Subject: Small maze robot for our school customers

Hello,

We are a robotics shop that sells ready-built robots to school teams. We need a small autonomous maze robot with a suction fan that presses it to the floor. It follows a wall and stops at the white patch that marks the finish. We expect to sell 150 a year, as a mid-priced product: cost matters, but it must last a school season.

The contest maze is indoors. Its cells are 200 mm, with 190 mm clear between walls 100 mm high, and floor joints can stand up by 1 mm. The robot should turn on the spot within a 130 mm circle, loose leads aside, and no lead may touch the walls. Our carton allows a height of 65 mm with the leads folded down. Please keep the mass under 300 g.

On the straights we want at least 1 m/s until the battery needs charging. The fan should add at least a fifth to the robot's own weight on the floor. A contest run lasts up to 300 s, and we want 0.1 h of running per charge. The schools' chargers suit 11.1 V packs. Pupils change the battery themselves and press it home with a thumb, say 50 N on its middle.

Pupils will handle it, so an 8 mm finger must not reach the turning fan from above or below. They load their own programs by USB cable, and they like to add a lamp or a buzzer, so leave two spare supply points. A teacher must be able to change a drive motor for a wired spare without soldering.

It will be built by a small robotics workshop. There is no money for injection mould tools, and one person assembles everything with hand tools.

Regards

**Design reasoning**

**What the maze asks of the drive**

I size the drive at the mass limit. 300 g weighs 2.9 N, and suction adds about 0.6 N, so the floor carries 3.5 N. With a friction coefficient of 1, two tyres of 13 mm radius slip at 3.5 / 2 × 13 = 23 mN m each. A motor that can deliver this uses all the grip there is.

The other cases are a 1 mm floor joint, a finger at the fan, and a 50 N thumb on the battery while the robot stands on the floor.

**Two wheels, with the fan between them**

Four driven wheels would need two more motors or a drive train to the second pair, and they scrub sideways in every turn. Two coaxial wheels turn the robot about its middle, with a ball castor 44.3 mm before and behind the axle.

The fan stands at the centre, so its pull falls on the axle line and loads the tyres. Further back, part of it would load a castor instead. But the axle line is now full: half the fan takes 20 mm, and the gearmotor with its tags runs from 21 mm to its face at 47 mm. A 21 mm wheel wholly outside the motor's mounting would end at about 70 mm and sweep a 142 mm circle, over the limit. So the hub is a cup that swallows the gearbox. The wheel ends at 57 mm, and its outer edge sweeps 116 mm.

The cup also puts the middle of the tread at 46.5 mm, only 0.5 mm from the gearbox face. The output bush sees almost no overhang.

**Gearing between speed and grip**

A 12 mm brushed gearmotor at 30:1 makes 1,100 rpm and 38 mN m at stall on 12 V. On 11.1 V that is 1,018 rpm, or 1.4 m/s unloaded, and 35 mN m against the 23 needed. With the same motor, 50:1 would give about 0.8 m/s, which is too slow. At 10:1 it would stall at 12 mN m, before the tyres slip.

At the rated 9.8 mN m, two wheels push with 2 × 9.8 / 13 = 1.5 N. That accelerates 300 g at 5 m/s², so 1 m/s takes about half a cell.

**Holding a motor square in printed plastic**

A flat-sided pocket needs play to print. With 0.15 mm on each side over 11 mm of can, the wheel could toe by 1.6 degrees. Instead, the can's round sides lie in a 60 degree vee that is printed with the lower deck. A clamp sits solidly on this saddle and squeezes a silicone cushion by 0.6 mm onto the can's flat. I estimate 65 N, still to be tested. Stall torque then shifts the push by only 35 / 65 = 0.5 mm, well inside the cushion's 6.5 mm width.

A step and a lip stand 24.6 mm apart and hold the 24.2 mm motor endways. The lip sits on a 7 mm wide tongue that reaches into the hub's cup.

**Suction over a stepped floor**

A sliding skirt would seal better, but it would catch on the joints. I use a 40 mm axial fan, and a collar that ends 1.5 mm above the floor. The estimate is 600 Pa over the 35 mm bore: 600 × 962 mm² = 0.58 N.

The castor balls stand 0.8 mm off the floor. With one ball down, the other is 1.6 mm up, so a 1 mm joint under it does not lift the tyres.

The collar's floor is a finger guard with 3.2 mm slots. Above, the upper deck's 32 mm exhaust hole leaves about 5 mm round the fan's 22 mm hub. Most of the air leaves under the controller, which stands 8 mm up. The outlet round the hole's edge, π × 32 × 8 = 804 mm², equals the hole's own area before leads and sockets are counted.

**Decks, battery and height**

Stock 30 mm brass posts join the decks and leave 2 mm over the 28 mm fan. A battery standing on the upper deck would reach 66.8 mm. Laid on its side it would reach 64.8 mm, with no reserve. It stands in a well instead, 13.5 mm lower, on a hook-and-loop pad. The highest fixed part is then the power lever, at 55.6 mm.

**Seeing walls and the finish**

Three infrared distance sensors for 20 to 150 mm hang under the upper deck. One looks ahead, one slants 50 degrees to the left and one looks left. The side sensor's face lies 15.6 mm inside the wheel's outer face, which recovers most of its blind range. A reflectance sensor under the lower deck finds the white patch.

**Making 150 a year without moulds**

Decks, clamps and collar are printed in PETG. The lower deck prints on its flat underside, so the saddles grow upward; this is why the collar is a separate piece. The upper deck prints top face down, and only the well's floor needs support.

The hubs are turned from 6061-T6 aluminium, then drilled and tapped. Silicone tyres are cast round them in a simple mould. The castor cups are turned from nylon. The controller is an FR4 board. Motors, fan, sensors, battery, posts and screws are bought.

**Leads and supply**

Gearmotors, fan and floor sensor plug in under the controller's rear edge. The fan's plug has three ways and the motors' have two, so the fan's plug fits no motor's socket. The two motor plugs are alike, so the wheels' directions are checked after plugging in. Wall sensor leads are soldered to the board on the bench and plug in at the sensor.

I estimate 2.2 A when running and 2.8 A with the tyres slipping, against 3 A for the battery plug. A 5 A slow fuse guards the pack, and a cut-off opens below about 9.8 V. That fuse would let a lasting fault overheat the 3 A plug, so fuse and plug must be matched before release. Each spare outlet has a diode and a 0.1 A resettable fuse.

**Assembly and motor change**

Castors and floor sensor go into the lower deck first, then collar and fan. The fan's round duct keeps its nuts from turning. Motors, clamps, capacitor, posts and wheels follow. The upper deck is built aside with sensors and controller, then screwed on and plugged in. The battery comes last.

To change a motor, unplug the battery, pull four plugs and four deck screws, and lift the upper deck off whole. Then loosen the wheel's set screw through the hole in its tread, and take off wheel and clamp.

**Check against the brief**

- Turning circle 130 mm: met, 116 mm.
- No lead on the walls: missed as the leads hang. One spare outlet reaches 66 mm from the centre, beyond the wheel's 57 mm. It clears the walls by 29 mm in mid-corridor, but can touch when the robot runs close to one, so it must be tied in for a run. Before release, the upper deck must get a clip that holds this outlet inside the wheels' 57 mm, so that it doesn't depend on the pupils.
- Height 65 mm: met, 55.6 mm without leads, and 57 mm with the battery plug folded flat onto the battery.
- Mass 300 g: estimated at 270 g with solid prints, to be weighed.
- Speed 1 m/s: met by calculation. At 9.8 V the wheels make 1.22 m/s unloaded; a drag of 0.3 N costs 2 of 31 mN m and leaves 1.14 m/s.
- Suction of a fifth: 0.58 / 2.65 N = 21.9 % by estimate on 11.1 V, to be tested. Pressure falls with the square of the voltage, so at 9.8 V about 17 % is left: missed. Before release, the cut-off must rise to 10.5 V; that costs a little running time, which has some to spare. But 21.9 × (10.5 / 11.1)² = 19.6 % is still just short, so a fan of higher pressure is needed too, within the battery plug's 3 A.
- Floor joints of 1 mm: to be tested. The collar's edge is 1.5 mm up when level, but 1.5 − 19 × 0.8 / 44.3 = 1.16 mm with a castor down, and tyre squash takes some of the last 0.16 mm.
- Running time 0.1 h at 11.1 V: met by estimate, 0.45 Ah / 2.8 A = 0.16 h.
- Finger at the fan: met, 3.2 mm slots below and about 5 mm above.
- USB, two spare outlets, motor change without soldering: met.
- Thumb of 50 N: to be tested. The well's floor sees about 16 MPa. The weak place is the lower deck at the rear castor, which takes about 40 N. As a plain beam between the rear posts it sees 40 × 59 / 4 = 590 N mm on 11.8 × 2.5 mm of plate, or 48 MPa, near PETG's strength. The bolted posts relieve it by an unknown amount. Until it is tested, support the deck by hand while pressing. The sum leaves no margin, so the lower deck must be made stronger at the rear castor before release.
- School season: not shown. The buyer must be asked how many running hours that means, and motors, tyres and battery plug must outlast them in an endurance run.
- Following a wall and stopping at the patch: not shown; the control program has to be proved in a maze.
- Cost: not costed. Parts and working hours must be priced for 150 a year before release.

I accept some weak spots. There are no wheel encoders, so distance is judged from walls alone. The side sensor misreads within about 4 mm of wheel contact, and nothing watches the right wall. The controller is uncovered. A start draws about 3.3 A for an instant, above the plug's lasting rating. The castors rely on epoxy, and the wall sensors on hot melt. The epoxy alone holds the rear castor against the thumb's 40 N, which stays open until a push-out test on a printed deck.

design.py (build123d, millimetres) builds the pieces and their assembly, and ends with product, the parts list, where each made piece names the folder of its shop programs. Its other words: bodies: what moves as one, the first standing still; joins: how the copies of a body hold; joints: a tree, each at 0 in the pose drawn; holds_by: the pair that keeps a setting, or hand, or load; couples: gears, screws, belts and cables; rolls: how it runs on the floor; cables: drawn only; order: each copy with the way it comes from, and how far; show: about six seconds of the product at work; set: formed after fitting; slack: loose by nature, but captive; along: threaded on before the wire is fixed; in_place: wound, tied or threaded where it sits; yearly: how many are made in a year; spec: the ratings, loads, sizes and flows of such a product; drives: what moves each axis; unit: two parts of one bought reducer or screw. Part 1 of 2:

FILE: design.py
import math
from collections import namedtuple

from build123d import *


# Maze robot. The axle lies along x; the robot heads toward -y, so +x is its left side.

# Decks
DECK_D = 110
DECK_T = 2.5
DECK_FLAT_Y = 51  # flat at the pack's end
DECK_EDGE = 0.3  # chamfer round the rim
DECK_CORNER_R = 2
NOTCH_W, NOTCH_X = 27, 34  # wheel notches
POST_L, POST_AF, POST_STUD = 30, 4.7, 6
POSTS = [(20, -38), (-20, -38), (29.5, 40.5), (-29.5, 40.5)]
POST_ROOM_D = 6.8  # kept free round each post, however its hexagon stands
M3_CLEAR = 3.4
FLOOR_HOLE_D, FLOOR_HOLE_Y = 8, 28
EXHAUST_D = 32
SLOT_X, SLOT_Y, SLOT_L, SLOT_W = 45, -3, 14, 6
NOSE_HOLE_Y, NOSE_HOLE_L = -22.5, 10
WIRE_HOLE_D = 7
FORE_HOLE, AFT_HOLE = (24, -11.5), (22.5, 8.5)
AFT_HOLE_L = 11  # long enough for the plugs to pass
MOTOR_HOLE, MOTOR_HOLE_L, MOTOR_HOLE_W = (22.5, -1), 9, 6  # for the left gearmotor's plug

# Wheels
TYRE_D, TYRE_EDGE_R = 26, 0.8
HUB_D, HUB_L, HUB_FACE_X = 23, 21, 57
HUB_RIM, HUB_WAIST_D = 0.8, 20.5  # the tyre lies in the waist between two rims
HUB_CUP_D, HUB_CUP_DEPTH = 18, 13.5  # room for the gearbox and the deck's tongue
HUB_BORE, HUB_CHAMFER, HUB_EDGE = 3, 0.3, 0.2
HUB_HOLES, HUB_HOLE_D, HUB_PCD = 6, 2.8, 12
SET_M, SET_PITCH, SET_L, SET_KEY_HOLE = 2, 0.4, 8, 2.5
SET_Z = (HUB_CUP_DEPTH + HUB_L) / 2
ANCHOR_D, ANCHOR_DEPTH, DRILL_POINT = 2.5, 1.2, 118  # pockets that key the silicone
WHEEL_TURN = -125  # where the shaft's flat stands

# N20 gearmotors, 12 x 10, four spur stages
MOTOR_W, MOTOR_H, GEARBOX_L, CAN_L = 12, 10, 9, 15
BRUSH_CAP = 0.2  # stands out of the can's end
MOTOR_FACE_X = 47
SHAFT_D, SHAFT_FLAT, SHAFT_L = 2.97, 2.5, 10
FACE_HOLE_D, FACE_HOLE_PITCH = 1.6, 9
TAG_PITCH, TAG_L, TAG_W = 7, 2, 1.5
GEAR_RATIO = 31 / 16 * 33 / 14 * 35 / 13 * 34 / 14
MOTOR_RPM, MOTOR_RATED, MOTOR_STALL = 1100, 0.0098, 0.038  # at 12 V; N m

# Heights
AXLE_Z = TYRE_D / 2
LOWER_TOP = AXLE_Z - MOTOR_H / 2
LOWER_Z = LOWER_TOP - DECK_T
UPPER_Z = LOWER_TOP + POST_L
UPPER_TOP = UPPER_Z + DECK_T

# Motor saddles and clamps
SADDLE_X0, SADDLE_W, SADDLE_H, SADDLE_R = 21, 28, 7, 2.5
SADDLE_L, SADDLE_X = NOTCH_X - SADDLE_X0, (NOTCH_X + SADDLE_X0) / 2
CAN_END_X = MOTOR_FACE_X - GEARBOX_L - CAN_L
CAN_PLAY, CAN_STOP_H = 0.15, 2
VEE_ANGLE, VEE_RELIEF = 60, 0.4  # the can's round sides lie in a vee, and its lower flat stays clear of the floor
TONGUE_W, TONGUE_LIP, END_PLAY = 7, 1.5, 0.2  # a tongue runs into the hub's cup, and its lip stops the gearbox's face
TONGUE_END = MOTOR_FACE_X + END_PLAY + TONGUE_LIP
CAN_STOP_X = CAN_END_X - BRUSH_CAP - END_PLAY  # the gearmotor drops in between stop and lip with play at both ends
LEAD_IN = 0.5
CLAMP_H, CLAMP_PITCH = 6, 20
CUSHION_L, CUSHION_W, CUSHION_T, CUSHION_SQUEEZE, CUSHION_ROOM = 9, 6.5, 2.5, 0.6, 0.5  # presses the can into its vee with about 65 N when the clamp sits on its saddle
RIDGE_W, RIDGE_H, RIDGE_ANGLE = 13.4, 2.6, 55  # carries the cushion's push across the can
CLAMP_Z = LOWER_TOP + SADDLE_H
CUSHION_X = (CAN_END_X + NOTCH_X) / 2
CUSHION_TOP = LOWER_TOP + MOTOR_H + CUSHION_T - CUSHION_SQUEEZE
NUT_AF, NUT_H = 5.5, 2.4
NUT_SLOT_W, NUT_SLOT_H, NUT_SLOT_Z, LAYER = 5.8, 2.8, 2, 0.18

# Ball castors
CASTOR_Y = 44.3
BALL_D, BALL_LIFT = 8, 0.8  # the tyres stay down when one ball stands on a 1 mm step
BALL_Z = BALL_D / 2 + BALL_LIFT
CUP_H, CUP_TOP_D, CUP_ROOT_D, CUP_BORE, CUP_BORE_DEPTH = 9.7, 12.6, 13, 10.8, 7
CUP_FOOT_D, CUP_FOOT_H, CUP_STEP, CUP_EDGE = 13.5, 1.5, 0.5, 0.3
CUP_HOLE, CUP_SPIGOT_D, CUP_SPIGOT_L, CUP_NOSE = 11.2, 10.8, 3.6, 0.5
CUP_KEY_D, CUP_KEY_W = 10.2, 0.9  # groove that keys the epoxy
CUP_SOCKET_D, CUP_LIP_D, CUP_LIP_T, CUP_LIP_L = 8.2, 7.4, 0.6, 1.7  # the lip is formed hot over the ball

# Suction fan, 40 x 40 x 28 frame with 32 hole pitch
FAN_S, FAN_H, FAN_PITCH, FAN_FLANGE, FAN_HOLE = 40, 28, 32, 4, 3.5
FAN_DUCT_D, FAN_BORE, FAN_HUB_D, FAN_CORNER_R = 39.4, 37.4, 22, 3
FAN_BLADES, FAN_VANES, FAN_ROTOR_H, FAN_TWIST, VANE_TWIST = 5, 7, 16, -60, 15  # left-hand blades: turning anticlockwise from above, they lift the air off the floor
FAN_RPM = 25000
FAN_SCREWS = [(sx * FAN_PITCH / 2, sy * FAN_PITCH / 2) for sx in (1, -1) for sy in (-1, 1)]
FAN_LEAD_Y = 15.5
FAN_PLAY = 0.25  # between the flange and the pads that clock it
COLLAR_D, COLLAR_BORE, COLLAR_GAP = 38, 35, 1.5  # throttles the air at the floor: about 600 Pa and 0.6 N of downforce
COLLAR_HEAD_D, COLLAR_PLAY, COLLAR_KEY_W = 40, 0.2, 3  # its head lies in a countersink of the deck, under the fan, and a key keeps it from turning
COLLAR_EDGE = 0.4
PILOT_D, PILOT_H = FAN_BORE - 0.3, 1.5  # centres the fan by its bore
GUARD_SLOT, GUARD_BAR, GUARD_RINGS, GUARD_H = 3.2, 1.2, 3, 3
GUARD_SPOKES, GUARD_SPOKE_W = 6, 2
BUFFER_AT, BUFFER_D, BUFFER_H, BUFFER_PITCH = (-23.5, 33), 6.6, 7, 2.5

# Wall sensors (Sharp GP2Y0A51SK) in their pockets: x and y of the pocket's mouth, and its turn
SENSORS = [(0, -41, 0), (36, -26.2, 50), (42, 23, 90)]
SENSOR_W, SENSOR_H, SENSOR_FACE, SENSOR_BACK = 27, 9.5, 0.6, 9.6
POCKET_W, POCKET_DEPTH, POCKET_PLAY, POCKET_LIP, POCKET_R = 30, 13.5, 0.15, 0.9, 0.5
OPTICS_W, OPTICS_H, OPTICS_X = 19, 8.3, 0.5
OPTICS_Z = OPTICS_H / 2 - SENSOR_H
EMITTER_X, EMITTER_W, DETECTOR_X, DETECTOR_W, WINDOW_H, WINDOW_DEPTH = -5.5, 4.4, 3.2, 10, 5.8, 4
LENS_D, LENS_XS = 3.4, (EMITTER_X, 6)
SENSOR_PCB_T, SENSOR_TAB_X, SENSOR_TAB_W, SENSOR_TAB_H = 1, -8, 8.6, 4
SENSOR_TAB_Z = -SENSOR_H - SENSOR_TAB_H / 2
FLOOR_SENSOR_Y, FLOOR_SENSOR_L, FLOOR_SENSOR_W, FLOOR_SENSOR_T = -33.2, 12.7, 7.6, 1

# Controller
BOARD_L, BOARD_W, BOARD_T, BOARD_Y, BOARD_R = 80, 30, 1.6, -8.3, 3
BOARD_HOLES = [(sx * 37, sy * 12) for sx in (1, -1) for sy in (-1, 1)]
BOARD_HOLE_D = 3.2
SIDE_NOTCH_L, END_NOTCH_L, BOARD_NOTCH, BOARD_NOTCH_RUN = 36, 10, 1.2, 1.8
SHORT_POST_L, CSK_D = 8, 6.72
BOARD_Z = UPPER_TOP + SHORT_POST_L
BOARD_POSTS = [(x, y + BOARD_Y) for x, y in BOARD_HOLES]
PAD_PITCH, PAD_ROW_Y, PAD_DRILL = 2.54, -11.9, 1
ROW = [((k - 5.5) * PAD_PITCH, PAD_ROW_Y) for k in range(12)]
PADS = {  # plated holes for leads and probes, plus first
    "supply": [(13.6, 11.6), (16.4, 11.6)],
    "side sensor": ROW[0:3],
    "spare input": ROW[3:6],
    "slant sensor": ROW[6:9],
    "nose sensor": ROW[9:12],
    "left probe": [(35.5, 1.8), (35.5, -1.8)],
    "right probe": [(-35.5, 1.8), (-35.5, -1.8)],
    "upper outlet": [(-35, -4.8), (-32.2, -4.8)],
    "lower outlet": [(32.2, 4.8), (35, 4.8)],
}
SERVICE_HOLES = [(16.8 + PAD_PITCH * column, -6.7 - PAD_PITCH * row) for row in range(3) for column in range(2)]  # for the programmer's spring pins

# Tall parts on the controller: x, y and turn on the board
ELCO_AT, TANTALUM_AT = [(30.6, 10.7, 90), (-18.6, -8.7, 0)], (-11.8, 4.8, 90)
BUTTON_AT = [(26.2, -9, 0), (16.1, 3, 0), (-30.3, -9.3, 180)]  # start, reset, mode
POWER_AT, BANK_AT, USB_AT = (9.2, 7.7, 90), (-28.6, 8.6, 90), (23.3, 11.8, 180)
ELCO_D, ELCO_H, ELCO_BASE, ELCO_BASE_H = 4, 5.4, 4.3, 0.9
TANTALUM_L, TANTALUM_W, TANTALUM_H = 6, 3.2, 2.5
BUTTON_L, BUTTON_W, BUTTON_H = 4.2, 3.2, 2.5
POWER_L, POWER_W, POWER_H, POWER_TRAVEL = 8.6, 4.3, 3.5, 2
POWER_PITCH, POWER_PIN_HOLE, POWER_LUG_PITCH, POWER_LUG_HOLE = 2, 0.8, 8.2, 1.5
LEVER_S, LEVER_H, LEVER_SUNK = 1.6, 2, 1
BANK_L, BANK_W, BANK_H, BANK_LIFT, BANK_WAYS = 9.2, 6.2, 4.3, 0.8, 3
SLIDER_S, SLIDER_TRAVEL, SLIDER_H = 1.4, 1.8, 0.8
USB_W, USB_T, USB_H, USB_WALL = 7.5, 2.4, 5.2, 0.3  # USB micro-B receptacle, upright

# Pack, 3S 450 mAh, standing in a well through the upper deck
PACK_L, PACK_W, PACK_H, PACK_R, PACK_X, PACK_Y = 41, 23, 25, 4, 1, 34
WELL_L, WELL_PLAY, WELL_WALL, WELL_DEPTH = 45, 0.6, 2.5, 11
WELL_NOTCH = 3.5
PAD_L, PAD_W, PAD_T = 32, 14, 1.3  # hook-and-loop pad
PACK_Z = UPPER_Z - WELL_DEPTH + PAD_T

# Plugs: JST RCY for the supply, JST XH for balancing
RCY_PITCH, RCY_W, RCY_T = 2.5, 6.4, 3.7
RCY_KEY = 0.6  # two bevels let the nose in one way only
RCY_SOCKET_L, RCY_NOSE_L, RCY_BODY_L, RCY_NOSE_W, RCY_NOSE_T = 19.5, 7, 6.5, 5, 2.4
PLUG_GRIP = 0.04
SLEEVE_L, SLEEVE_LAP, SLEEVE_T = 6, 3, 0.3
XH_PITCH, XH_W, XH_T, XH_L, XH_OUT = 2.5, 10, 4.4, 9, 6.3
GRIP_L, GRIP_W, GRIP_H, GRIP_LEDGE = 24, 12.5, 8.4, 0.5
CATCH_PITCH, CATCH_W, CATCH_L, CATCH_NOTCH_W = 15, 3.6, 3.2, 5.4
GRIP_AT, GRIP_TURN = (38.7, 26.5), 28

# Keyed plugs of the leads: JST ZH (1 A) for the sensors, JST PH (2 A) for gearmotors and fan
Plug = namedtuple("Plug", "ways pitch w t sunk proud")
Socket = namedtuple("Socket", "plug w t depth")
SENSOR_PLUG, MOTOR_PLUG, FAN_PLUG = Plug(3, 1.5, 5, 2.5, 3.4, 1.6), Plug(2, 2, 4.8, 3.8, 4.8, 2), Plug(3, 2, 6.8, 3.8, 4.8, 2)
SENSOR_SOCKET, FLOOR_SOCKET = Socket(SENSOR_PLUG, 6, 3.5, 4.5), Socket(SENSOR_PLUG, 7.5, 3.7, 6)
MOTOR_SOCKET, FAN_SOCKET = Socket(MOTOR_PLUG, 7.9, 5.5, 6), Socket(FAN_PLUG, 9.9, 5.5, 6)
KEY_W, KEY_H, PLUG_FLANGE = 1, 0.4, 1
SOCKETS = {  # under the controller's rear edge, facing the pack: x and y of the mouth on the board
    "left motor": (MOTOR_SOCKET, 2.1, 13),
    "fan": (FAN_SOCKET, -8.2, 13),
    "right motor": (MOTOR_SOCKET, -18.5, 13),
    "floor sensor": (FLOOR_SOCKET, -28, 14.5),
}

# Leads
SIGNAL_D, MOTOR_LEAD_D, SUPPLY_D = 0.9, 1.1, 1.5

UP = (Align.CENTER, Align.CENTER, Align.MIN)
DOWN = (Align.CENTER, Align.CENTER, Align.MAX)


def deck_outline():
    with BuildSketch() as outline:
        Circle(DECK_D / 2)
        with Locations((0, DECK_FLAT_Y)):
            Rectangle(DECK_D, DECK_D, align=(Align.CENTER, Align.MIN), mode=Mode.SUBTRACT)
    return outline.sketch


def can_section(play=0.0):
    """Section of the motor's can: a circle with two flats."""
    with BuildSketch() as can:
        Circle(MOTOR_W / 2 + play)
        Rectangle(2 * MOTOR_W, MOTOR_H, mode=Mode.INTERSECT)
    return can.sketch


def sensor_places(z):
    return [Location((x, y, z), (0, 0, turn)) for x, y, turn in SENSORS]


def vee_section():
    """The seat for the can, about its axis: two flanks that touch its round sides, under upright walls."""
    half, wall, floor = math.radians(VEE_ANGLE / 2), MOTOR_W / 2 + CAN_PLAY, -MOTOR_H / 2 - VEE_RELIEF
    apex = -MOTOR_W / 2 / math.sin(half)
    foot, knee = (floor - apex) * math.tan(half), apex + wall / math.tan(half)
    with BuildSketch() as vee:
        Polygon((foot, floor), (wall, knee), (wall, MOTOR_H), (-wall, MOTOR_H), (-wall, knee), (-foot, floor), align=None)
    return vee.sketch


def make_lower_deck():
    outline, vee = deck_outline(), vee_section()
    with BuildPart() as seat:
        with BuildSketch(Plane.YZ.offset(CAN_STOP_X)):
            with Locations((0, AXLE_Z - LOWER_Z)):
                add(vee)
        extrude(amount=MOTOR_FACE_X + END_PLAY - CAN_STOP_X)
    with BuildPart() as saddle:
        with BuildSketch(Plane.XY.offset(DECK_T)):
            with Locations((SADDLE_X, 0)):
                RectangleRounded(SADDLE_L, SADDLE_W, SADDLE_R)
        extrude(amount=SADDLE_H)
        with Locations((FAN_S / 2 + FAN_PLAY, 0, DECK_T)):  # pad that clocks the fan
            Box(SADDLE_X0 - FAN_S / 2, SADDLE_W - 2 * SADDLE_R, CAN_STOP_H, align=(Align.MIN, Align.CENTER, Align.MIN))
        chamfer(saddle.edges().filter_by(Axis.Y).group_by(Axis.X)[0].sort_by(Axis.Z)[-1], LEAD_IN)
        with Locations((SADDLE_X, 0, DECK_T + CAN_STOP_H)):  # leaves a stop under the motor's tags
            Box(2 * (CAN_END_X - SADDLE_X0) + SADDLE_L, MOTOR_W + 2 * CAN_PLAY, SADDLE_H, align=UP, mode=Mode.SUBTRACT)
        lips = [e for e in saddle.edges().filter_by(Axis.X).group_by(Axis.Z)[-1] if abs(e.center().Y) < MOTOR_W]
        chamfer([e for e in lips if abs(e.center().Y) < CLAMP_PITCH / 2], LEAD_IN)
        with BuildSketch(Plane.XY.offset(DECK_T + NUT_SLOT_Z)):  # the nuts slide in from the wheel's side
            with Locations((SADDLE_X, CLAMP_PITCH / 2), (SADDLE_X, -CLAMP_PITCH / 2)):
                RegularPolygon(NUT_SLOT_W / 2, 6, major_radius=False)
                Rectangle(SADDLE_L, NUT_SLOT_W, align=(Align.MIN, Align.CENTER))
        extrude(amount=NUT_SLOT_H, mode=Mode.SUBTRACT)
        with Locations((SADDLE_X, CLAMP_PITCH / 2, DECK_T), (SADDLE_X, -CLAMP_PITCH / 2, DECK_T)):
            Cylinder(M3_CLEAR / 2, SADDLE_H, align=UP, mode=Mode.SUBTRACT)
            with Locations((0, 0, NUT_SLOT_Z + NUT_SLOT_H)):  # two steps let the printer bridge the slot beside the hole
                Box(M3_CLEAR, NUT_SLOT_W, LAYER, align=UP, mode=Mode.SUBTRACT)
                Box(M3_CLEAR, M3_CLEAR, 2 * LAYER, align=UP, mode=Mode.SUBTRACT)
    with BuildPart() as lip:
        with Locations((TONGUE_END, 0, DECK_T)):
            Box(TONGUE_LIP, TONGUE_W, TONGUE_LIP, align=(Align.MAX, Align.CENTER, Align.MIN))
        chamfer(lip.edges().group_by(Axis.Z)[-1].sort_by(Axis.X)[0], LEAD_IN)
    with BuildPart() as deck:
        with BuildSketch() as plate:
            add(outline)
            with PolarLocations(NOTCH_X, 2):
                Rectangle(DECK_D, NOTCH_W, align=(Align.MIN, Align.CENTER), mode=Mode.SUBTRACT)
            fillet([v for v in plate.vertices() if abs(v.X) > NOTCH_X + 1 and 1 < abs(v.Y) < NOTCH_W], DECK_CORNER_R)
            Rectangle(2 * TONGUE_END, TONGUE_W)
        extrude(amount=DECK_T)
        chamfer(deck.edges().group_by(Axis.Z)[0], DECK_EDGE)
        with Locations((0, 0, DECK_T)):  # seat for the collar
            CounterSinkHole(COLLAR_D / 2 + COLLAR_PLAY, COLLAR_HEAD_D / 2, DECK_T, 90)
            Box(COLLAR_KEY_W + 2 * COLLAR_PLAY, COLLAR_HEAD_D / 2, DECK_T, align=(Align.CENTER, Align.MIN, Align.MAX), mode=Mode.SUBTRACT)
        with Locations(*POSTS, *FAN_SCREWS):
            Hole(M3_CLEAR / 2)
        with Locations((0, FLOOR_HOLE_Y), (0, -FLOOR_HOLE_Y)):
            Hole(FLOOR_HOLE_D / 2)
        with Locations((0, CASTOR_Y), (0, -CASTOR_Y)):
            Hole(CUP_HOLE / 2)
        with PolarLocations(0, 2):
            add([saddle.part, lip.part])
            add(seat.part, mode=Mode.SUBTRACT)
    return deck.part


def make_upper_deck():
    outline = deck_outline()
    with BuildPart() as pocket:  # two cheeks for a sensor, with lips that stop its back
        with BuildSketch() as cheeks:
            Rectangle(POCKET_W, POCKET_DEPTH, align=(Align.CENTER, Align.MIN))
            Rectangle(SENSOR_W + 2 * POCKET_PLAY, SENSOR_BACK, align=(Align.CENTER, Align.MIN), mode=Mode.SUBTRACT)
            Rectangle(SENSOR_W - 2 * POCKET_LIP, POCKET_DEPTH, align=(Align.CENTER, Align.MIN), mode=Mode.SUBTRACT)
            fillet(cheeks.vertices().group_by(Axis.Y)[0], POCKET_R)
        extrude(amount=-SENSOR_H)
        with BuildSketch(Plane.XZ):  # leads the sensor in
            with Locations((0, -SENSOR_H)):
                Trapezoid(SENSOR_W + 2 * (POCKET_PLAY + DECK_EDGE), 2 * DECK_EDGE, 45, align=(Align.CENTER, Align.MIN))
        extrude(amount=-SENSOR_BACK, mode=Mode.SUBTRACT)
    with BuildPart() as deck:
        extrude(outline, amount=DECK_T)
        chamfer(deck.edges().group_by(Axis.Z)[-1], DECK_EDGE)
        with Locations(*sensor_places(0)):
            add(pocket.part)
        with BuildSketch():  # the cheeks keep inside the rim and clear of the posts
            Circle(DECK_D)
            Circle(DECK_D / 2 - 0.5, mode=Mode.SUBTRACT)
            with Locations(*POSTS):
                Circle(POST_ROOM_D / 2)
        extrude(amount=-SENSOR_H, mode=Mode.SUBTRACT)
        with Locations((0, PACK_Y, 0)):  # well for the pack: two end walls and a floor
            Box(WELL_L + 2 * WELL_WALL, PACK_W - 1, WELL_DEPTH + WELL_WALL, align=DOWN)
        with Locations((0, PACK_Y, -WELL_DEPTH)):
            Box(WELL_L, PACK_W + 2 * WELL_PLAY, WELL_DEPTH + DECK_T, align=UP, mode=Mode.SUBTRACT)
        with BuildSketch():
            Circle(EXHAUST_D / 2)
            with Locations((SLOT_X, SLOT_Y), (-SLOT_X, SLOT_Y)):
                SlotOverall(SLOT_L, SLOT_W, rotation=90)
            with Locations((0, NOSE_HOLE_Y)):
                SlotOverall(NOSE_HOLE_L, WIRE_HOLE_D)
            with Locations(FORE_HOLE, (-FORE_HOLE[0], FORE_HOLE[1])):
                Circle(WIRE_HOLE_D / 2)
            with Locations(AFT_HOLE, (-AFT_HOLE[0], AFT_HOLE[1])):
                SlotOverall(AFT_HOLE_L, WIRE_HOLE_D)
            with Locations(MOTOR_HOLE):
                SlotOverall(MOTOR_HOLE_L, MOTOR_HOLE_W)
            with Locations((-WELL_L / 2 + 1, PACK_Y + PACK_W / 2 + 1)):
                Circle(WELL_NOTCH / 2)
            with Locations(*POSTS):
                Circle(M3_CLEAR / 2)
        extrude(amount=DECK_T, mode=Mode.SUBTRACT)
        with Locations(*[Location((x, y, 0), (180, 0, 0)) for x, y in BOARD_POSTS]):  # flush heads, since a sensor lies under one
            CounterSinkHole(M3_CLEAR / 2, CSK_D / 2, DECK_T, 90)
    return deck.part


def make_motor_clamp():
    seat = can_section(CAN_PLAY)
    with BuildPart() as clamp:
        with BuildSketch():
            RectangleRounded(SADDLE_L, SADDLE_W, SADDLE_R)
        extrude(amount=CLAMP_H)
        chamfer(clamp.edges().group_by(Axis.Z)[-1], 0.5)
        with BuildSketch(Plane.YZ):
            with Locations((0, CLAMP_H)):
                Trapezoid(RIDGE_W, RIDGE_H, RIDGE_ANGLE, align=(Align.CENTER, Align.MIN))
        extrude(amount=SADDLE_L / 2 - 0.5, both=True)
        with BuildSketch(Plane.YZ):  # room for the can, and a groove for the cushion on its upper flat
            with Locations((0, AXLE_Z - CLAMP_Z)):
                add(seat)
                Rectangle(CUSHION_W + 2 * CUSHION_ROOM, CUSHION_TOP - AXLE_Z, align=(Align.CENTER, Align.MIN))
        extrude(amount=SADDLE_L, both=True, mode=Mode.SUBTRACT)
        with BuildSketch():  # way for the motor's leads
            with Locations((-SADDLE_L / 2, 0)):
                RectangleRounded(2 * (CAN_END_X - SADDLE_X0), MOTOR_W, 1)
        extrude(amount=CLAMP_H + RIDGE_H, mode=Mode.SUBTRACT)
        with GridLocations(0, CLAMP_PITCH, 1, 2):
            Hole(M3_CLEAR / 2)
    return clamp.part


def radial(angle):
    """Plane on the hub's waist at the set screw's height, its normal pointing outward."""
    way = Vector(math.cos(math.radians(angle)), math.sin(math.radians(angle)), 0)
    return Plane(way * HUB_WAIST_D / 2 + Vector(0, 0, SET_Z), (0, 0, 1), way)


SET_PLANE = radial(90)
ANCHOR_PLANES = [radial(90 + 360 / HUB_HOLES * k) for k in range(1, HUB_HOLES)]
ANCHOR_TIP = ANCHOR_D / 2 / math.tan(math.radians(DRILL_POINT / 2))


def anchor():
    with BuildPart() as peg:
        with BuildSketch(Plane.XZ):
            Polygon((0, 0.5), (0, -ANCHOR_DEPTH - ANCHOR_TIP), (ANCHOR_D / 2, -ANCHOR_DEPTH), (ANCHOR_D / 2, 0.5), align=None)
        revolve()
    return peg.part


def make_hub():
    peg, rim, waist, cup, bore = anchor(), HUB_D / 2, HUB_WAIST_D / 2, HUB_CUP_D / 2, HUB_BORE / 2
    with BuildPart() as hub:
        with BuildSketch(Plane.XZ) as profile:
            Polygon((cup, 0), (rim, 0), (rim, HUB_RIM), (waist, HUB_RIM), (waist, HUB_L - HUB_RIM), (rim, HUB_L - HUB_RIM), (rim, HUB_L), (bore, HUB_L), (bore, HUB_CUP_DEPTH), (cup, HUB_CUP_DEPTH), align=None)
            chamfer([v for v in profile.vertices() if v.X == rim and v.Y in (0, HUB_L)], HUB_EDGE)
            chamfer([v for v in profile.vertices() if v.X == bore or (v.X, v.Y) == (cup, 0)], HUB_CHAMFER)
        revolve()
        with Locations((0, 0, HUB_L)), PolarLocations(HUB_PCD / 2, HUB_HOLES):
            CounterSinkHole(HUB_HOLE_D / 2, HUB_HOLE_D / 2 + HUB_CHAMFER, HUB_L, 90)
        with Locations(SET_PLANE):  # M2 for the set screw
            Cylinder(SET_M / 2, waist, align=DOWN, mode=Mode.SUBTRACT)
        with Locations(*ANCHOR_PLANES):
            add(peg, mode=Mode.SUBTRACT)
    return hub.part


def make_tyre():
    peg = anchor()
    with BuildPart() as tyre:
        with Locations((0, 0, HUB_L / 2)):
            Cylinder(TYRE_D / 2, HUB_L - 2 * HUB_RIM)
            fillet(tyre.edges().filter_by(GeomType.CIRCLE), TYRE_EDGE_R)
            Hole(HUB_WAIST_D / 2)
        with Locations(*ANCHOR_PLANES):
            add(peg)
        with Locations(SET_PLANE):  # way for the set screw and its key
            Cylinder(SET_KEY_HOLE / 2, TYRE_D - HUB_WAIST_D + 1, mode=Mode.SUBTRACT)
    return tyre.part


CUP_APEX = BALL_Z - LOWER_TOP + BALL_D / 2 / math.sin(math.radians(DRILL_POINT / 2))  # the ball bears in the drill's cone
CUP_SEAT = CUP_APEX - CUP_SOCKET_D / 2 / math.tan(math.radians(DRILL_POINT / 2))


CUP_BLANK_LIP_L = CUP_LIP_L * (CUP_LIP_D + CUP_SOCKET_D + 2 * CUP_LIP_T) / (2 * CUP_SOCKET_D + 2 * CUP_LIP_T)  # the straight lip has the same volume


def make_castor_cup(lip_d=CUP_LIP_D, lip_l=CUP_LIP_L):
    low, floor = -CUP_SPIGOT_L, CUP_H - CUP_BORE_DEPTH
    with BuildPart() as cup:
        with BuildSketch(Plane.XZ) as profile:
            Polygon(
                (lip_d / 2, low - lip_l), (lip_d / 2 + CUP_LIP_T, low - lip_l), (CUP_SOCKET_D / 2 + CUP_LIP_T, low), (CUP_SPIGOT_D / 2, low), (CUP_SPIGOT_D / 2, 0),
                (CUP_FOOT_D / 2, 0), (CUP_FOOT_D / 2, CUP_FOOT_H), (CUP_ROOT_D / 2, CUP_FOOT_H + CUP_STEP), (CUP_TOP_D / 2, CUP_H), (CUP_BORE / 2, CUP_H), (CUP_BORE / 2, floor),
                (0, floor), (0, CUP_APEX), (CUP_SOCKET_D / 2, CUP_SEAT), (CUP_SOCKET_D / 2, low), align=None)
            chamfer(profile.vertices().sort_by_distance((CUP_SPIGOT_D / 2, low, 0))[0], CUP_NOSE)  # leads into the deck
            fillet(profile.vertices().group_by(Axis.Y)[-1].sort_by(Axis.X)[-1], CUP_EDGE)
            with Locations((CUP_KEY_D / 2, -DECK_T / 2)):
                Rectangle(CUP_KEY_W, CUP_KEY_W, align=(Align.MIN, Align.CENTER), mode=Mode.SUBTRACT)
        revolve()
    return cup.part


def make_inlet_collar():
    low, bore, wall, head, pilot = COLLAR_GAP - LOWER_TOP, COLLAR_BORE / 2, COLLAR_D / 2, COLLAR_HEAD_D / 2, PILOT_D / 2
    with BuildPart() as collar:
        with BuildSketch(Plane.XZ) as profile:
            Polygon((bore, low), (wall, low), (wall, wall - head), (head - COLLAR_EDGE, -COLLAR_EDGE), (head - COLLAR_EDGE, 0), (pilot, 0), (pilot, PILOT_H), (bore, PILOT_H), align=None)
            chamfer([v for v in profile.vertices() if v.X > bore + 0.1 and not low + 0.1 < v.Y < PILOT_H - 0.1], COLLAR_EDGE)
        revolve()
        with Locations((0, head - COLLAR_EDGE, low)):
            Box(COLLAR_KEY_W, wall - bore, -low, align=(Align.CENTER, Align.MAX, Align.MIN))  # key
        with BuildSketch(Plane.XY.offset(low)):  # finger guard: rings round a disc, on spokes
            for k in range(GUARD_RINGS):
                ring = bore - GUARD_SLOT - k * (GUARD_SLOT + GUARD_BAR)
                Circle(ring)
                if k < GUARD_RINGS - 1:
                    Circle(ring - GUARD_BAR, mode=Mode.SUBTRACT)
            with PolarLocations(0, GUARD_SPOKES):
                Rectangle(bore + 0.5, GUARD_SPOKE_W, align=(Align.MIN, Align.CENTER))
        extrude(amount=GUARD_H)
    return collar.part


def board_outline():
    with BuildSketch() as outline:
        RectangleRounded(BOARD_L, BOARD_W, BOARD_R)
        for reach, length, turn in ((BOARD_W / 2, SIDE_NOTCH_L, 90), (BOARD_L / 2, END_NOTCH_L, 0)):
            with PolarLocations(reach, 2, turn):
                Polygon((0, length / 2 + BOARD_NOTCH_RUN), (-BOARD_NOTCH, length / 2), (-BOARD_NOTCH, -length / 2), (0, -length / 2 - BOARD_NOTCH_RUN), align=None, mode=Mode.SUBTRACT)
    return outline.sketch


def on_board(x, y, turn):
    return Location((x, y, BOARD_T), (0, 0, turn))


def make_controller():
    outline = board_outline()
    with BuildPart() as board:
        extrude(outline, amount=BOARD_T)
        with Locations(*BOARD_HOLES):
            Hole(BOARD_HOLE_D / 2)
        with Locations(*[pad for pads in PADS.values() for pad in pads], *SERVICE_HOLES):
            Hole(PAD_DRILL / 2)
        with Locations(on_board(*POWER_AT)):
            with GridLocations(POWER_PITCH, 0, 3, 1):
                Hole(POWER_PIN_HOLE / 2)
            with GridLocations(POWER_LUG_PITCH, 0, 2, 1):
                Hole(POWER_LUG_HOLE / 2)
    return board.part


# Bought units


def make_motor_can():
    can, end = can_section(), -GEARBOX_L - CAN_L
    with BuildPart() as motor:
        with BuildSketch(Plane.XY.offset(-GEARBOX_L)):
            add(can)
        extrude(amount=-CAN_L - BRUSH_CAP)
        with Locations((0, 0, end)):
            Cylinder(2.5, 1, align=DOWN)  # rear bearing
            with GridLocations(TAG_PITCH, 0, 2, 1):
                Box(0.3, TAG_W, TAG_L, align=DOWN)
        with Locations((0, 0, end + 1.5)):
            Cylinder(4.2, CAN_L - 2.5, align=UP, mode=Mode.SUBTRACT)  # between the magnets
        with Locations((0, 0, end - 0.5)):
            Cylinder(0.53, CAN_L + 1, align=UP, mode=Mode.SUBTRACT)
    return motor.part


def make_armature():
    end = -GEARBOX_L - CAN_L
    with BuildPart() as armature:
        with BuildSketch(Plane.XY.offset(end + 5)):  # three wound poles
            Circle(3.9)
            with PolarLocations(3.5, 3):
                Rectangle(3, 1, mode=Mode.SUBTRACT)
        extrude(amount=8.8)
        with Locations((0, 0, end + 1.6)):
            Cylinder(1.4, 3.4, align=UP)  # commutator
        with Locations((0, 0, end - 0.4)):
            Cylinder(0.5, CAN_L + 1, align=UP)
        with Locations((0, 0, -GEARBOX_L + 0.2)):
            Cylinder(1.3, 4, align=UP)  # pinion
    return armature.part


def make_gearbox():
    with BuildPart() as box:
        for z, t in ((0, 1.5), (-4.7, 0.6), (1 - GEARBOX_L, 1)):  # three plates
            with Locations((0, 0, z)):
                Box(MOTOR_W, MOTOR_H, t, align=DOWN)
        with Locations((4.8, -3.8), (-4.8, 3.8)):
            Cylinder(1, GEARBOX_L, align=DOWN)  # pillars
        Cylinder(1.95, 0.7, align=UP)  # bronze bush
        for x, y in ((-3.3, -2.3), (3.3, 2.3)):  # cluster gears on their pins
            with Locations((x, y, 0)):
                Cylinder(0.5, GEARBOX_L, align=DOWN)
            with Locations((x, y, -5.6), (x, y, -6.8)):
                Cylinder(2.6, 0.9, align=DOWN)
            with Locations((x, y, -1.7)):
                Cylinder(1, 2.8, align=DOWN)
        Cylinder(SHAFT_D / 2 + 0.03, 4, mode=Mode.SUBTRACT)
        with Locations((0, 0, -GEARBOX_L)):
            Cylinder(1.6, 5, align=UP, mode=Mode.SUBTRACT)
        with GridLocations(FACE_HOLE_PITCH, 0, 2, 1):
            Cylinder(FACE_HOLE_D / 2, 1.5, align=DOWN, mode=Mode.SUBTRACT)
    return box.part


def make_output_shaft():
    with BuildPart() as shaft:
        with Locations((0, 0, -4.6)):
            Cylinder(SHAFT_D / 2, SHAFT_L + 4.6, align=UP)
        chamfer(shaft.edges().group_by(Axis.Z)[-1], 0.2)
        with Locations((0, SHAFT_FLAT - SHAFT_D / 2, 1)):
            Box(SHAFT_D, SHAFT_D, SHAFT_L, align=(Align.CENTER, Align.MIN, Align.MIN), mode=Mode.SUBTRACT)
        with Locations((0, 0, -1.6)):
            Cylinder(2.9, 1.6, align=DOWN)  # last gear
    return shaft.part


def blade(z0, z1, twist, thick, tip):
    """A blade or vane that winds about z."""
    with BuildPart() as vane:
        for k in range(4):
            with BuildSketch(Plane.XY.offset(z0 + (z1 - z0) * k / 3).rotated((0, 0, twist * k / 3))):
                with Locations((FAN_HUB_D / 2 - 0.5, 0)):
                    Rectangle(tip - FAN_HUB_D / 2 + 0.5, thick, align=(Align.MIN, Align.CENTER))
        loft()
    return vane.part


def make_fan_frame():
    vane = blade(FAN_ROTOR_H + 3, FAN_H - 0.5, VANE_TWIST, 1, FAN_BORE / 2 + 0.4)
    with BuildPart() as frame:
        with BuildSketch(Plane.XY, Plane.XY.offset(FAN_H - FAN_FLANGE)):
            RectangleRounded(FAN_S, FAN_S, FAN_CORNER_R)
        extrude(amount=FAN_FLANGE)
        Cylinder(FAN_DUCT_D / 2, FAN_H, align=UP)
        Hole(FAN_BORE / 2)
        with Locations(*FAN_SCREWS):
            Hole(FAN_HOLE / 2)
        with Locations((0, 0, FAN_H)):  # motor's base with its driver, stator and bearing tube
            Cylinder(FAN_HUB_D / 2, FAN_H - FAN_ROTOR_H - 1.5, align=DOWN)
        with Locations((0, 0, 4)):
            Cylinder(7.5, FAN_ROTOR_H, align=UP)
            Cylinder(1.53, FAN_ROTOR_H + 2, align=UP, mode=Mode.SUBTRACT)
        with PolarLocations(0, FAN_VANES):
            add(vane)
    return frame.part


def make_fan_rotor():
    vane = blade(2.5, FAN_ROTOR_H, FAN_TWIST, 1.6, FAN_BORE / 2 - 0.5)
    with BuildPart() as rotor:
        with Locations((0, 0, 1)):
            Cylinder(FAN_HUB_D / 2, FAN_ROTOR_H, align=UP)
        fillet(rotor.edges().group_by(Axis.Z)[0], 1.2)
        with PolarLocations(0, FAN_BLADES):
            add(vane)
        with Locations((0, 0, 3.5)):
            Cylinder(8, FAN_ROTOR_H, align=UP, mode=Mode.SUBTRACT)  # inside the magnet ring
            Cylinder(1.5, FAN_ROTOR_H + 2, align=UP)
    return rotor.part


def make_buffer():
    with BuildPart() as can:
        Cylinder(BUFFER_D / 2, BUFFER_H, align=UP)
        fillet(can.edges().filter_by(GeomType.CIRCLE), 0.4)
        with Locations((0, 0, BUFFER_H)), GridLocations(0, BUFFER_PITCH, 1, 2):
            Cylinder(0.3, 2.5, align=UP)
    return can.part


def make_elco_can():
    with BuildPart() as can:
        with Locations((0, 0, ELCO_BASE_H)):
            Cylinder(ELCO_D / 2, ELCO_H - ELCO_BASE_H, align=UP)
        fillet(can.edges().filter_by(GeomType.CIRCLE), 0.3)
        with Locations((0, 0, ELCO_BASE_H + 0.9)):
            Torus(ELCO_D / 2 + 0.2, 0.4, mode=Mode.SUBTRACT)  # bead that holds the seal
    return can.part


def make_elco_base():
    with BuildPart() as base:
        Box(ELCO_BASE, ELCO_BASE, ELCO_BASE_H, align=UP)
        chamfer(base.edges().filter_by(Axis.Z).group_by(Axis.X)[0], 0.8)  # marks plus
        Box(ELCO_BASE + 1, 0.65, 0.2, align=UP)  # leads
    return base.part


def make_tantalum():
    with BuildPart() as block:
        with BuildSketch():
            Rectangle(TANTALUM_L, TANTALUM_W)
        extrude(amount=TANTALUM_H, taper=3)
        chamfer(block.edges().group_by(Axis.Z)[-1].sort_by(Axis.X)[0], 0.5)  # marks plus
        Box(TANTALUM_L + 0.3, 2.2, TANTALUM_H / 2, align=UP)  # terminals
    return block.part


def make_button():  # case and cap as one
    with BuildPart() as button:
        Box(BUTTON_L, BUTTON_W, BUTTON_H - 0.8, align=UP)
        chamfer(button.edges().filter_by(Axis.Z), 0.3)
        with BuildSketch():
            SlotOverall(BUTTON_L - 1.2, BUTTON_W - 1)
        extrude(amount=BUTTON_H)
        fillet(button.edges().group_by(Axis.Z)[-1], 0.25)
    return button.part


def make_power_switch():
    with BuildPart() as case:
        Box(POWER_L, POWER_W, POWER_H, align=UP)
        fillet(case.edges().filter_by(Axis.Y).group_by(Axis.Z)[-1], 0.4)
        with Locations((0, 0, POWER_H)):
            Box(LEVER_S + POWER_TRAVEL, LEVER_S + 0.2, LEVER_SUNK, align=DOWN, mode=Mode.SUBTRACT)
        Box(POWER_L - 2, POWER_W, 0.4, align=UP, mode=Mode.SUBTRACT)
        with Locations((0, 0, POWER_H - 1.4)), GridLocations(POWER_L, 0, 2, 1):
            Box(0.4, 2, 1.2, align=UP)  # the cover's tabs, bent over the ends
        with Locations((0, 0, 1)):
            with GridLocations(POWER_PITCH, 0, 3, 1):
                Box(0.5, 0.3, BOARD_T + 2, align=DOWN)
            with GridLocations(POWER_LUG_PITCH, 0, 2, 1):
                Box(0.4, 1.1, BOARD_T + 2, align=DOWN)
    return case.part


def make_power_lever():
    with BuildPart() as lever:
        Box(LEVER_S, LEVER_S, LEVER_SUNK + LEVER_H, align=UP)
        chamfer(lever.edges().group_by(Axis.Z)[-1], 0.15)
    return lever.part


def make_switch_bank():
    with BuildPart() as bank:
        with BuildSketch(Plane.XY.offset((BANK_H + BANK_LIFT) / 2)):  # the case is widest at its seam
            Rectangle(BANK_W, BANK_L)
        extrude(amount=(BANK_H - BANK_LIFT) / 2, both=True, taper=7)
        with GridLocations(BANK_W + 0.1, PAD_PITCH, 2, BANK_WAYS):
            Box(0.7, 1.2, BANK_LIFT + 1.3, align=UP)  # legs
        with Locations((0, 0, BANK_H)), GridLocations(0, PAD_PITCH, 1, BANK_WAYS):
            Box(SLIDER_S + SLIDER_TRAVEL, SLIDER_S, SLIDER_H, align=DOWN, mode=Mode.SUBTRACT)
    return bank.part


def make_slider():
    with BuildPart() as slider:
        Box(SLIDER_S, SLIDER_S - 0.1, SLIDER_H + 0.2, align=UP)
        chamfer(slider.edges().group_by(Axis.Z)[-1], 0.2)
    return slider.part


def make_usb_socket():
    with BuildPart() as socket:
        with BuildSketch() as shell:
            Rectangle(USB_W, USB_T)
            chamfer(shell.vertices().group_by(Axis.Y)[0], 0.8)
        extrude(amount=USB_H)
        with BuildSketch(Plane.XY.offset(USB_H)):
            offset(shell.sketch, -USB_WALL, kind=Kind.INTERSECTION)
            with Locations((0, 0.3)):
                Rectangle(5, 0.6, mode=Mode.SUBTRACT)  # tongue
        extrude(amount=-3.5, mode=Mode.SUBTRACT)
        with Locations((0, USB_T / 2, USB_H - 2.4)), GridLocations(5, 0, 2, 1):
            Box(0.9, 2 * USB_WALL, 1.3, mode=Mode.SUBTRACT)  # windows for the plug's catches
        with Locations((0, 0, USB_H)), GridLocations(0, USB_T + 0.2, 1, 2):
            Box(5.4, 0.4, USB_WALL, align=DOWN)  # lips
    return socket.part


def make_sensor_housing():
    front = Plane.XZ.offset(-SENSOR_FACE)
    with BuildPart() as housing:
        with BuildSketch(front):
            with Locations((OPTICS_X, OPTICS_Z)):
                Rectangle(OPTICS_W, OPTICS_H)
        extrude(amount=SENSOR_FACE - SENSOR_BACK)
        with Locations((0, SENSOR_BACK, 0)):
            Box(SENSOR_W, 3.5, SENSOR_H, align=(Align.CENTER, Align.MAX, Align.MAX))
        with Locations((SENSOR_W / 2, SENSOR_BACK, -SENSOR_H)):  # ear with its fixing hole
            Box(4, 6.5, 3.4, align=(Align.MAX, Align.MAX, Align.MIN))
        with BuildSketch(front):
            with Locations((EMITTER_X, OPTICS_Z)):
                RectangleRounded(EMITTER_W, WINDOW_H, 0.8)
            with Locations((DETECTOR_X + 2.4, OPTICS_Z)):
                Rectangle(DETECTOR_W - 4.8, WINDOW_H)
            with Locations((SENSOR_W / 2 - 1.7, 1.7 - SENSOR_H)):
                Circle(0.9)
        extrude(amount=-WINDOW_DEPTH, mode=Mode.SUBTRACT)
        with BuildSketch(Plane.XY.offset(OPTICS_Z)):  # the detector's window has a slanting wall
            left = DETECTOR_X - DETECTOR_W / 2
            Polygon((left, SENSOR_FACE), (left + 5, SENSOR_FACE), (left + 5, SENSOR_FACE + WINDOW_DEPTH), (left, SENSOR_FACE + 0.5), align=None)
        extrude(amount=WINDOW_H / 2, both=True, mode=Mode.SUBTRACT)
        with Locations(Location((left + 2.6, SENSOR_FACE + 3, OPTICS_Z + 0.5), (90, 0, 0))):
            Cylinder(1.1, 4, mode=Mode.SUBTRACT)
    return housing.part


def make_lens():
    with BuildPart() as lens:
        Cylinder(LENS_D / 2, 2.4, align=UP)
        fillet(lens.edges().group_by(Axis.Z)[-1], 1.4)
    return lens.part


def make_sensor_board():
    with BuildPart() as board:
        with BuildSketch(Plane.XZ.offset(-SENSOR_BACK)):
            with Locations((0, -SENSOR_H)):
                Rectangle(SENSOR_W - 2.4, SENSOR_H - 0.5, align=(Align.CENTER, Align.MIN))
            with Locations((SENSOR_TAB_X, -SENSOR_H)):
                Rectangle(SENSOR_TAB_W, SENSOR_TAB_H, align=(Align.CENTER, Align.MAX))
        extrude(amount=-SENSOR_PCB_T)
        with Locations(Location((SENSOR_TAB_X, SENSOR_BACK, SENSOR_TAB_Z), (90, 0, 0))), GridLocations(SENSOR_PLUG.pitch, 0, SENSOR_PLUG.ways, 1):
            Cone(0.55, 0.2, 0.6, align=UP)  # solder joints of the socket
    return board.part


def make_socket(size):
    """Its mouth lies at z = 0 and opens upward."""
    plug = size.plug
    with BuildPart() as socket:
        Box(size.w, size.t, size.depth, align=DOWN)
        Box(plug.w, plug.t, plug.sunk, align=DOWN, mode=Mode.SUBTRACT)
        with Locations((0, size.t / 2)):
            Box(KEY_W + 0.1, size.t, plug.sunk, align=DOWN, mode=Mode.SUBTRACT)  # keyway
    return socket.part


def make_plug(size):
    """Plugged in, with z = 0 at its socket's mouth; the leads leave at the top."""
    with BuildPart() as plug:
        with Locations((0, 0, size.proud)):
            Box(size.w + PLUG_GRIP, size.t + PLUG_GRIP, size.proud + size.sunk, align=DOWN)
            chamfer(plug.edges().group_by(Axis.Z)[0], 0.3)
            Box(size.w + PLUG_FLANGE, size.t + PLUG_GRIP, PLUG_FLANGE, align=DOWN)  # to pull it by
            with Locations((0, size.t / 2)):
                Box(KEY_W, 2 * KEY_H, size.proud + size.sunk - 0.5, align=DOWN)  # key
        with GridLocations(size.pitch, 0, size.ways, 1):
            Hole(0.37 * size.pitch)  # for the crimp contacts
    return plug.part


def make_floor_sensor():
    with BuildPart() as sensor:
        Box(FLOOR_SENSOR_L, FLOOR_SENSOR_W, FLOOR_SENSOR_T, align=DOWN)
        with Locations((0, -1.6, -FLOOR_SENSOR_T)):
            Box(3.6, 2.9, 1.6, align=DOWN)
            with GridLocations(8, 0, 2, 1):
                Box(0.8, 1.6, 0.5, align=DOWN)
    return sensor.part


def make_pack():
    with BuildPart() as pack:
        Box(PACK_L, PACK_W, PACK_H, align=UP)
        fillet(pack.edges(), PACK_R)
        with BuildSketch(Plane.YZ.offset(PACK_L / 2)):  # the wrap leaves the taped cells bare at the end
            with Locations((0, PACK_H / 2 - 0.5)):
                RectangleRounded(PACK_W - 2 * PACK_R - 1, 14, 1.5)
                with GridLocations(1.8, 0, 7, 1):
                    Rectangle(0.8, 13, mode=Mode.SUBTRACT)
        extrude(amount=-0.4, mode=Mode.SUBTRACT)
    return pack.part


def make_cushion():
    with BuildPart() as cushion:
        Box(CUSHION_L, CUSHION_W, CUSHION_T, align=DOWN)
    return cushion.part


def make_pack_pad():
    with BuildPart() as pad:
        with BuildSketch():
            RectangleRounded(PAD_L, PAD_W, 2)
        extrude(amount=PAD_T)
    return pad.part


def rcy_nose(grip=0.0):
    with BuildSketch() as nose:
        Rectangle(RCY_NOSE_W + grip, RCY_NOSE_T + grip)
        chamfer(nose.vertices().group_by(Axis.Y)[0], RCY_KEY)
    return nose.sketch


def make_supply_socket():
    """Its mouth lies at z = 0; the leads leave at the top."""
    nose = rcy_nose()
    with BuildPart() as socket:
        Box(RCY_W, RCY_T, RCY_SOCKET_L / 2, align=UP)
        Box(RCY_W - 0.6, RCY_T - 0.5, RCY_SOCKET_L, align=UP)
        chamfer(socket.edges().filter_by(Axis.Z), 0.25)
        extrude(nose, amount=RCY_NOSE_L, mode=Mode.SUBTRACT)
        with Locations((0, -RCY_T / 2, RCY_SOCKET_L)):
            Box(0.8, 1.1, RCY_SOCKET_L / 2 - 1, align=DOWN, mode=Mode.SUBTRACT)  # groove between the two ways
        with Locations(Location((0, -RCY_T / 2, RCY_NOSE_L / 2), (90, 0, 0))):
            Cylinder(0.7, 0.4, mode=Mode.SUBTRACT)  # dimple
        with Locations((0, RCY_T / 2, RCY_SOCKET_L - 6)), GridLocations(RCY_PITCH, 0, 2, 1):
            Box(1.3, 1.4, 3, mode=Mode.SUBTRACT)  # windows for the contacts' lances
    return socket.part


def make_supply_plug():
    """Its shoulder lies at z = 0; the nose points up."""
    nose = rcy_nose(PLUG_GRIP)
    with BuildPart() as plug:
        Box(RCY_W - 0.4, RCY_T - 0.3, RCY_BODY_L, align=DOWN)
        extrude(nose, amount=RCY_NOSE_L)
        chamfer(plug.edges().group_by(Axis.Z)[-1], 0.3)
        with Locations((0, 0, RCY_NOSE_L)), GridLocations(RCY_PITCH, 0, 2, 1):
            Box(1, 1, 4, align=DOWN, mode=Mode.SUBTRACT)
    return plug.part


def make_sleeve():
    with BuildPart() as sleeve:
        with BuildSketch():
            RectangleRounded(RCY_W - 0.4 + 2 * SLEEVE_T, RCY_T - 0.3 + 2 * SLEEVE_T, SLEEVE_T)
            Rectangle(RCY_W - 0.4, RCY_T - 0.3, mode=Mode.SUBTRACT)
        extrude(amount=-SLEEVE_L)
    return sleeve.part


def make_balance_plug():
    with BuildPart() as plug:
        with Locations((XH_OUT - XH_L / 2, 0)):
            Box(XH_L, XH_W, XH_T)
        chamfer(plug.edges().group_by(Axis.X)[-1], 0.3)
        with Locations((XH_OUT, 0, -0.6)), GridLocations(0, XH_PITCH, 1, 4):
            Box(6, 0.9, 0.9, mode=Mode.SUBTRACT)
        with Locations((XH_OUT - 3, 0, XH_T / 2)), GridLocations(0, XH_PITCH, 1, 4):
            Box(2.6, 1.1, 1, mode=Mode.SUBTRACT)  # windows for the contacts' lances
    return plug.part


def make_balance_grip():
    """Two halves snapped over the balance plug; its mouth lies at x = 0."""
    lid_w = GRIP_W - 2 * GRIP_LEDGE
    with BuildPart() as grip:
        with Locations((-GRIP_L / 2, 0)):
            Box(GRIP_L, lid_w, GRIP_H / 2, align=UP)
            Box(GRIP_L, GRIP_W, GRIP_H / 2, align=DOWN)  # the lower half stands out as a ledge
        chamfer(grip.edges().group_by(Axis.Z)[0] + grip.edges().group_by(Axis.Z)[-1], 0.6)
        with Locations((-GRIP_L / 2, 0)), GridLocations(CATCH_PITCH, GRIP_W, 2, 2):
            Box(CATCH_NOTCH_W, 4 * GRIP_LEDGE, GRIP_H / 2, align=DOWN, mode=Mode.SUBTRACT)
        with BuildSketch(Plane.XZ):  # four catches hang from the upper half into those notches
            with Locations((-GRIP_L / 2, 0)), GridLocations(CATCH_PITCH, 0, 2, 1):
                RectangleRounded(CATCH_W, 2 * CATCH_L, 1.4)
        extrude(amount=lid_w / 2, both=True)
        Box(2 * (XH_L - XH_OUT), XH_W, XH_T, mode=Mode.SUBTRACT)
        Box(2 * GRIP_L, XH_W - 2, 2, mode=Mode.SUBTRACT)  # way for the leads
    return grip.part

# Standard parts


def make_post(length):
    """Male-female M3 standoff; its stud points down."""
    with BuildPart() as post:
        Cylinder(0.58 * POST_AF, length, align=UP)
        chamfer(post.edges().filter_by(GeomType.CIRCLE), 0.3)
        with BuildSketch():
            RegularPolygon(POST_AF / 2, 6, major_radius=False)
        extrude(amount=length, mode=Mode.INTERSECT)
        with Locations((0, 0, length)):
            Hole(1.5, 6)
        Cylinder(1.5, POST_STUD, align=DOWN)
        chamfer(post.edges().group_by(Axis.Z)[0], 0.35)
    return post.part


def make_nut():
    with BuildPart() as nut:
        Cylinder(0.58 * NUT_AF, NUT_H, align=UP)
        chamfer(nut.edges().filter_by(GeomType.CIRCLE), 0.34, 0.42)
        with BuildSketch():
            RegularPolygon(NUT_AF / 2, 6, major_radius=False)
        extrude(amount=NUT_H, mode=Mode.INTERSECT)
        Hole(1.5)
    return nut.part


def make_cap_screw(length):
    with BuildPart() as screw:
        Cylinder(2.75, 3, align=UP)
        fillet(screw.edges().group_by(Axis.Z)[-1], 0.4)
        Cylinder(1.5, length, align=DOWN)
        chamfer(screw.edges().group_by(Axis.Z)[0], 0.35)
        with BuildSketch(Plane.XY.offset(3)):
            RegularPolygon(1.25, 6, major_radius=False)
        extrude(amount=-1.65, mode=Mode.SUBTRACT)
    return screw.part


def make_pan_screw(length):
    with BuildPart() as screw:
        Cylinder(2.8, 2.4, align=UP)
        fillet(screw.edges().group_by(Axis.Z)[-1], 1.3)
        Cylinder(1.5, length, align=DOWN)
        chamfer(screw.edges().group_by(Axis.Z)[0], 0.35)
        with Locations((0, 0, 2.4)), PolarLocations(0, 2, angular_range=180):
            Box(3, 0.7, 1.4, align=DOWN, mode=Mode.SUBTRACT)
    return screw.part


def make_sunk_screw(length):
    with BuildPart() as screw:
        Cone(1.5, CSK_D / 2, CSK_D / 2 - 1.5, align=DOWN)
        Cylinder(1.5, length, align=DOWN)
        chamfer(screw.edges().group_by(Axis.Z)[0], 0.3)
        with BuildSketch():
            RegularPolygon(1, 6, major_radius=False)
        extrude(amount=-1.3, mode=Mode.SUBTRACT)
    return screw.part


def make_set_screw():
    with BuildPart() as screw:
        Cylinder(SET_M / 2, SET_L, align=DOWN)
        chamfer(screw.edges().group_by(Axis.Z)[0], 0.24)
        with BuildSketch():
            RegularPolygon(0.45, 6, major_radius=False)
        extrude(amount=-2.3, mode=Mode.SUBTRACT)
    return screw.part


def make_ball():
    with BuildPart() as ball:
        Sphere(BALL_D / 2)
    return ball.part


# Places
SIDES = [Rot(0, 0, 0), Rot(0, 0, 180)]  # left, right
FLIP, REARWARD = Rot(180, 0, 0), Rot(-90, 0, 0)
MOTOR_AT = [side * Pos(MOTOR_FACE_X, 0, AXLE_Z) * Rot(90, 0, 0) * Rot(0, 90, 0) for side in SIDES]
SHAFT_AT = [side * Pos(MOTOR_FACE_X, 0, AXLE_Z) * Rot(WHEEL_TURN, 0, 0) * Rot(0, 90, 0) for side in SIDES]
WHEEL_AT = [place * Pos(0, 0, HUB_FACE_X - HUB_L - MOTOR_FACE_X) for place in SHAFT_AT]
SET_AT = [place * Pos(0, SHAFT_FLAT - SHAFT_D / 2 + SET_L, SET_Z) * Rot(-90, 0, 0) for place in WHEEL_AT]
CLAMP_SCREWS = [(side * SADDLE_X, end * CLAMP_PITCH / 2) for side in (1, -1) for end in (-1, 1)]
BOARD_AT = Pos(0, BOARD_Y, BOARD_Z)
LEVER_AT = BOARD_AT * on_board(*POWER_AT) * Pos(POWER_TRAVEL / 2, 0, POWER_H - LEVER_SUNK)  # off
SLIDERS_AT = [BOARD_AT * on_board(*BANK_AT) * Pos(-SLIDER_TRAVEL / 2, (k - 1) * PAD_PITCH, BANK_H - SLIDER_H) for k in range(BANK_WAYS)]
SENSOR_AT = sensor_places(UPPER_Z)
ZH_AT = [place * Pos(SENSOR_TAB_X, SENSOR_BACK + SENSOR_PCB_T + SENSOR_SOCKET.depth, SENSOR_TAB_Z) * REARWARD for place in SENSOR_AT]  # below the cheeks, plugged from behind
SOCKET_AT = {name: BOARD_AT * Pos(x, y, -size.t / 2) * REARWARD for name, (size, x, y) in SOCKETS.items()}
MOTOR_SOCKETS_AT = [SOCKET_AT["left motor"], SOCKET_AT["right motor"]]
MAIN_PLUG_AT = Pos(-1.3, 18, 50.3) * Rot(0, 45, 0) * Rot(0, 0, 90)
UPPER_OUTLET_AT = Pos(-61.5, 14.3, 62.3) * Rot(-6, 0, 0) * Rot(0, 144, 0)
LOWER_OUTLET_AT = Location(Plane((9, 26, 15), z_dir=(-0.5, 0.4, -0.77), x_dir=(0.4, 0.5, 0)))
GRIP_PLACE = Pos(*GRIP_AT, UPPER_TOP + GRIP_H / 2) * Rot(0, 0, GRIP_TURN)


def spot(place, x=0, y=0, z=0):
    return (place * Pos(x, y, z)).position


def way(place, x=0, y=0, z=0):
    return list(spot(place, x, y, z) - spot(place))


def lead(d, colour, *corners, sunk=0):
    """A lead along straight legs, each corner rounded as widely as its legs allow; its end runs on straight into a plug by sunk."""
    points = [Vector(p) for p in corners]
    legs = [b - a for a, b in zip(points, points[1:])]
    ways = [leg.normalized() for leg in legs]
    tans = [0, *(math.tan(math.radians(a.get_angle(b)) / 2) for a, b in zip(ways, ways[1:])), 0]
    radii = [(leg.length - 0.2) / (tans[k] + tans[k + 1]) for k, leg in enumerate(legs)]
    through = [(points[0], ways[0])]
    for k in range(1, len(legs)):
        radius, before, after = min(radii[k - 1], radii[k]), ways[k - 1], ways[k]
        sag = radius * (math.hypot(1, tans[k]) - 1)
        through += [(points[k] - before * radius * tans[k], before), (points[k] + (after - before).normalized() * sag, (before + after).normalized()), (points[k] + after * radius * tans[k], after)]
    through.append((points[-1] + ways[-1] * sunk, ways[-1]))
    kept = [a for a, b in zip(through[1:], through[2:]) if (b[0] - a[0]).length > 0.5]
    return {"d": d, "finish": f"{colour} plastic", "through": [["chassis", [round(v, 2) for v in p], [round(v, 3) for v in w]] for p, w in (through[0], *[a for a in kept if (a[0] - points[0]).length > 0.5], through[-1])]}


def pad(name, k, drop):
    """A lead's first leg, straight down from its hole in the controller."""
    x, y = PADS[name][k]
    return (x, y + BOARD_Y, BOARD_Z), (x, y + BOARD_Y, BOARD_Z - drop)


def contact(place, plug, k, run):
    """A lead's last leg, straight into way k of its plug."""
    return [spot(place, (k - (plug.ways - 1) / 2) * plug.pitch, 0, plug.proud + out) for out in (run, 0)]
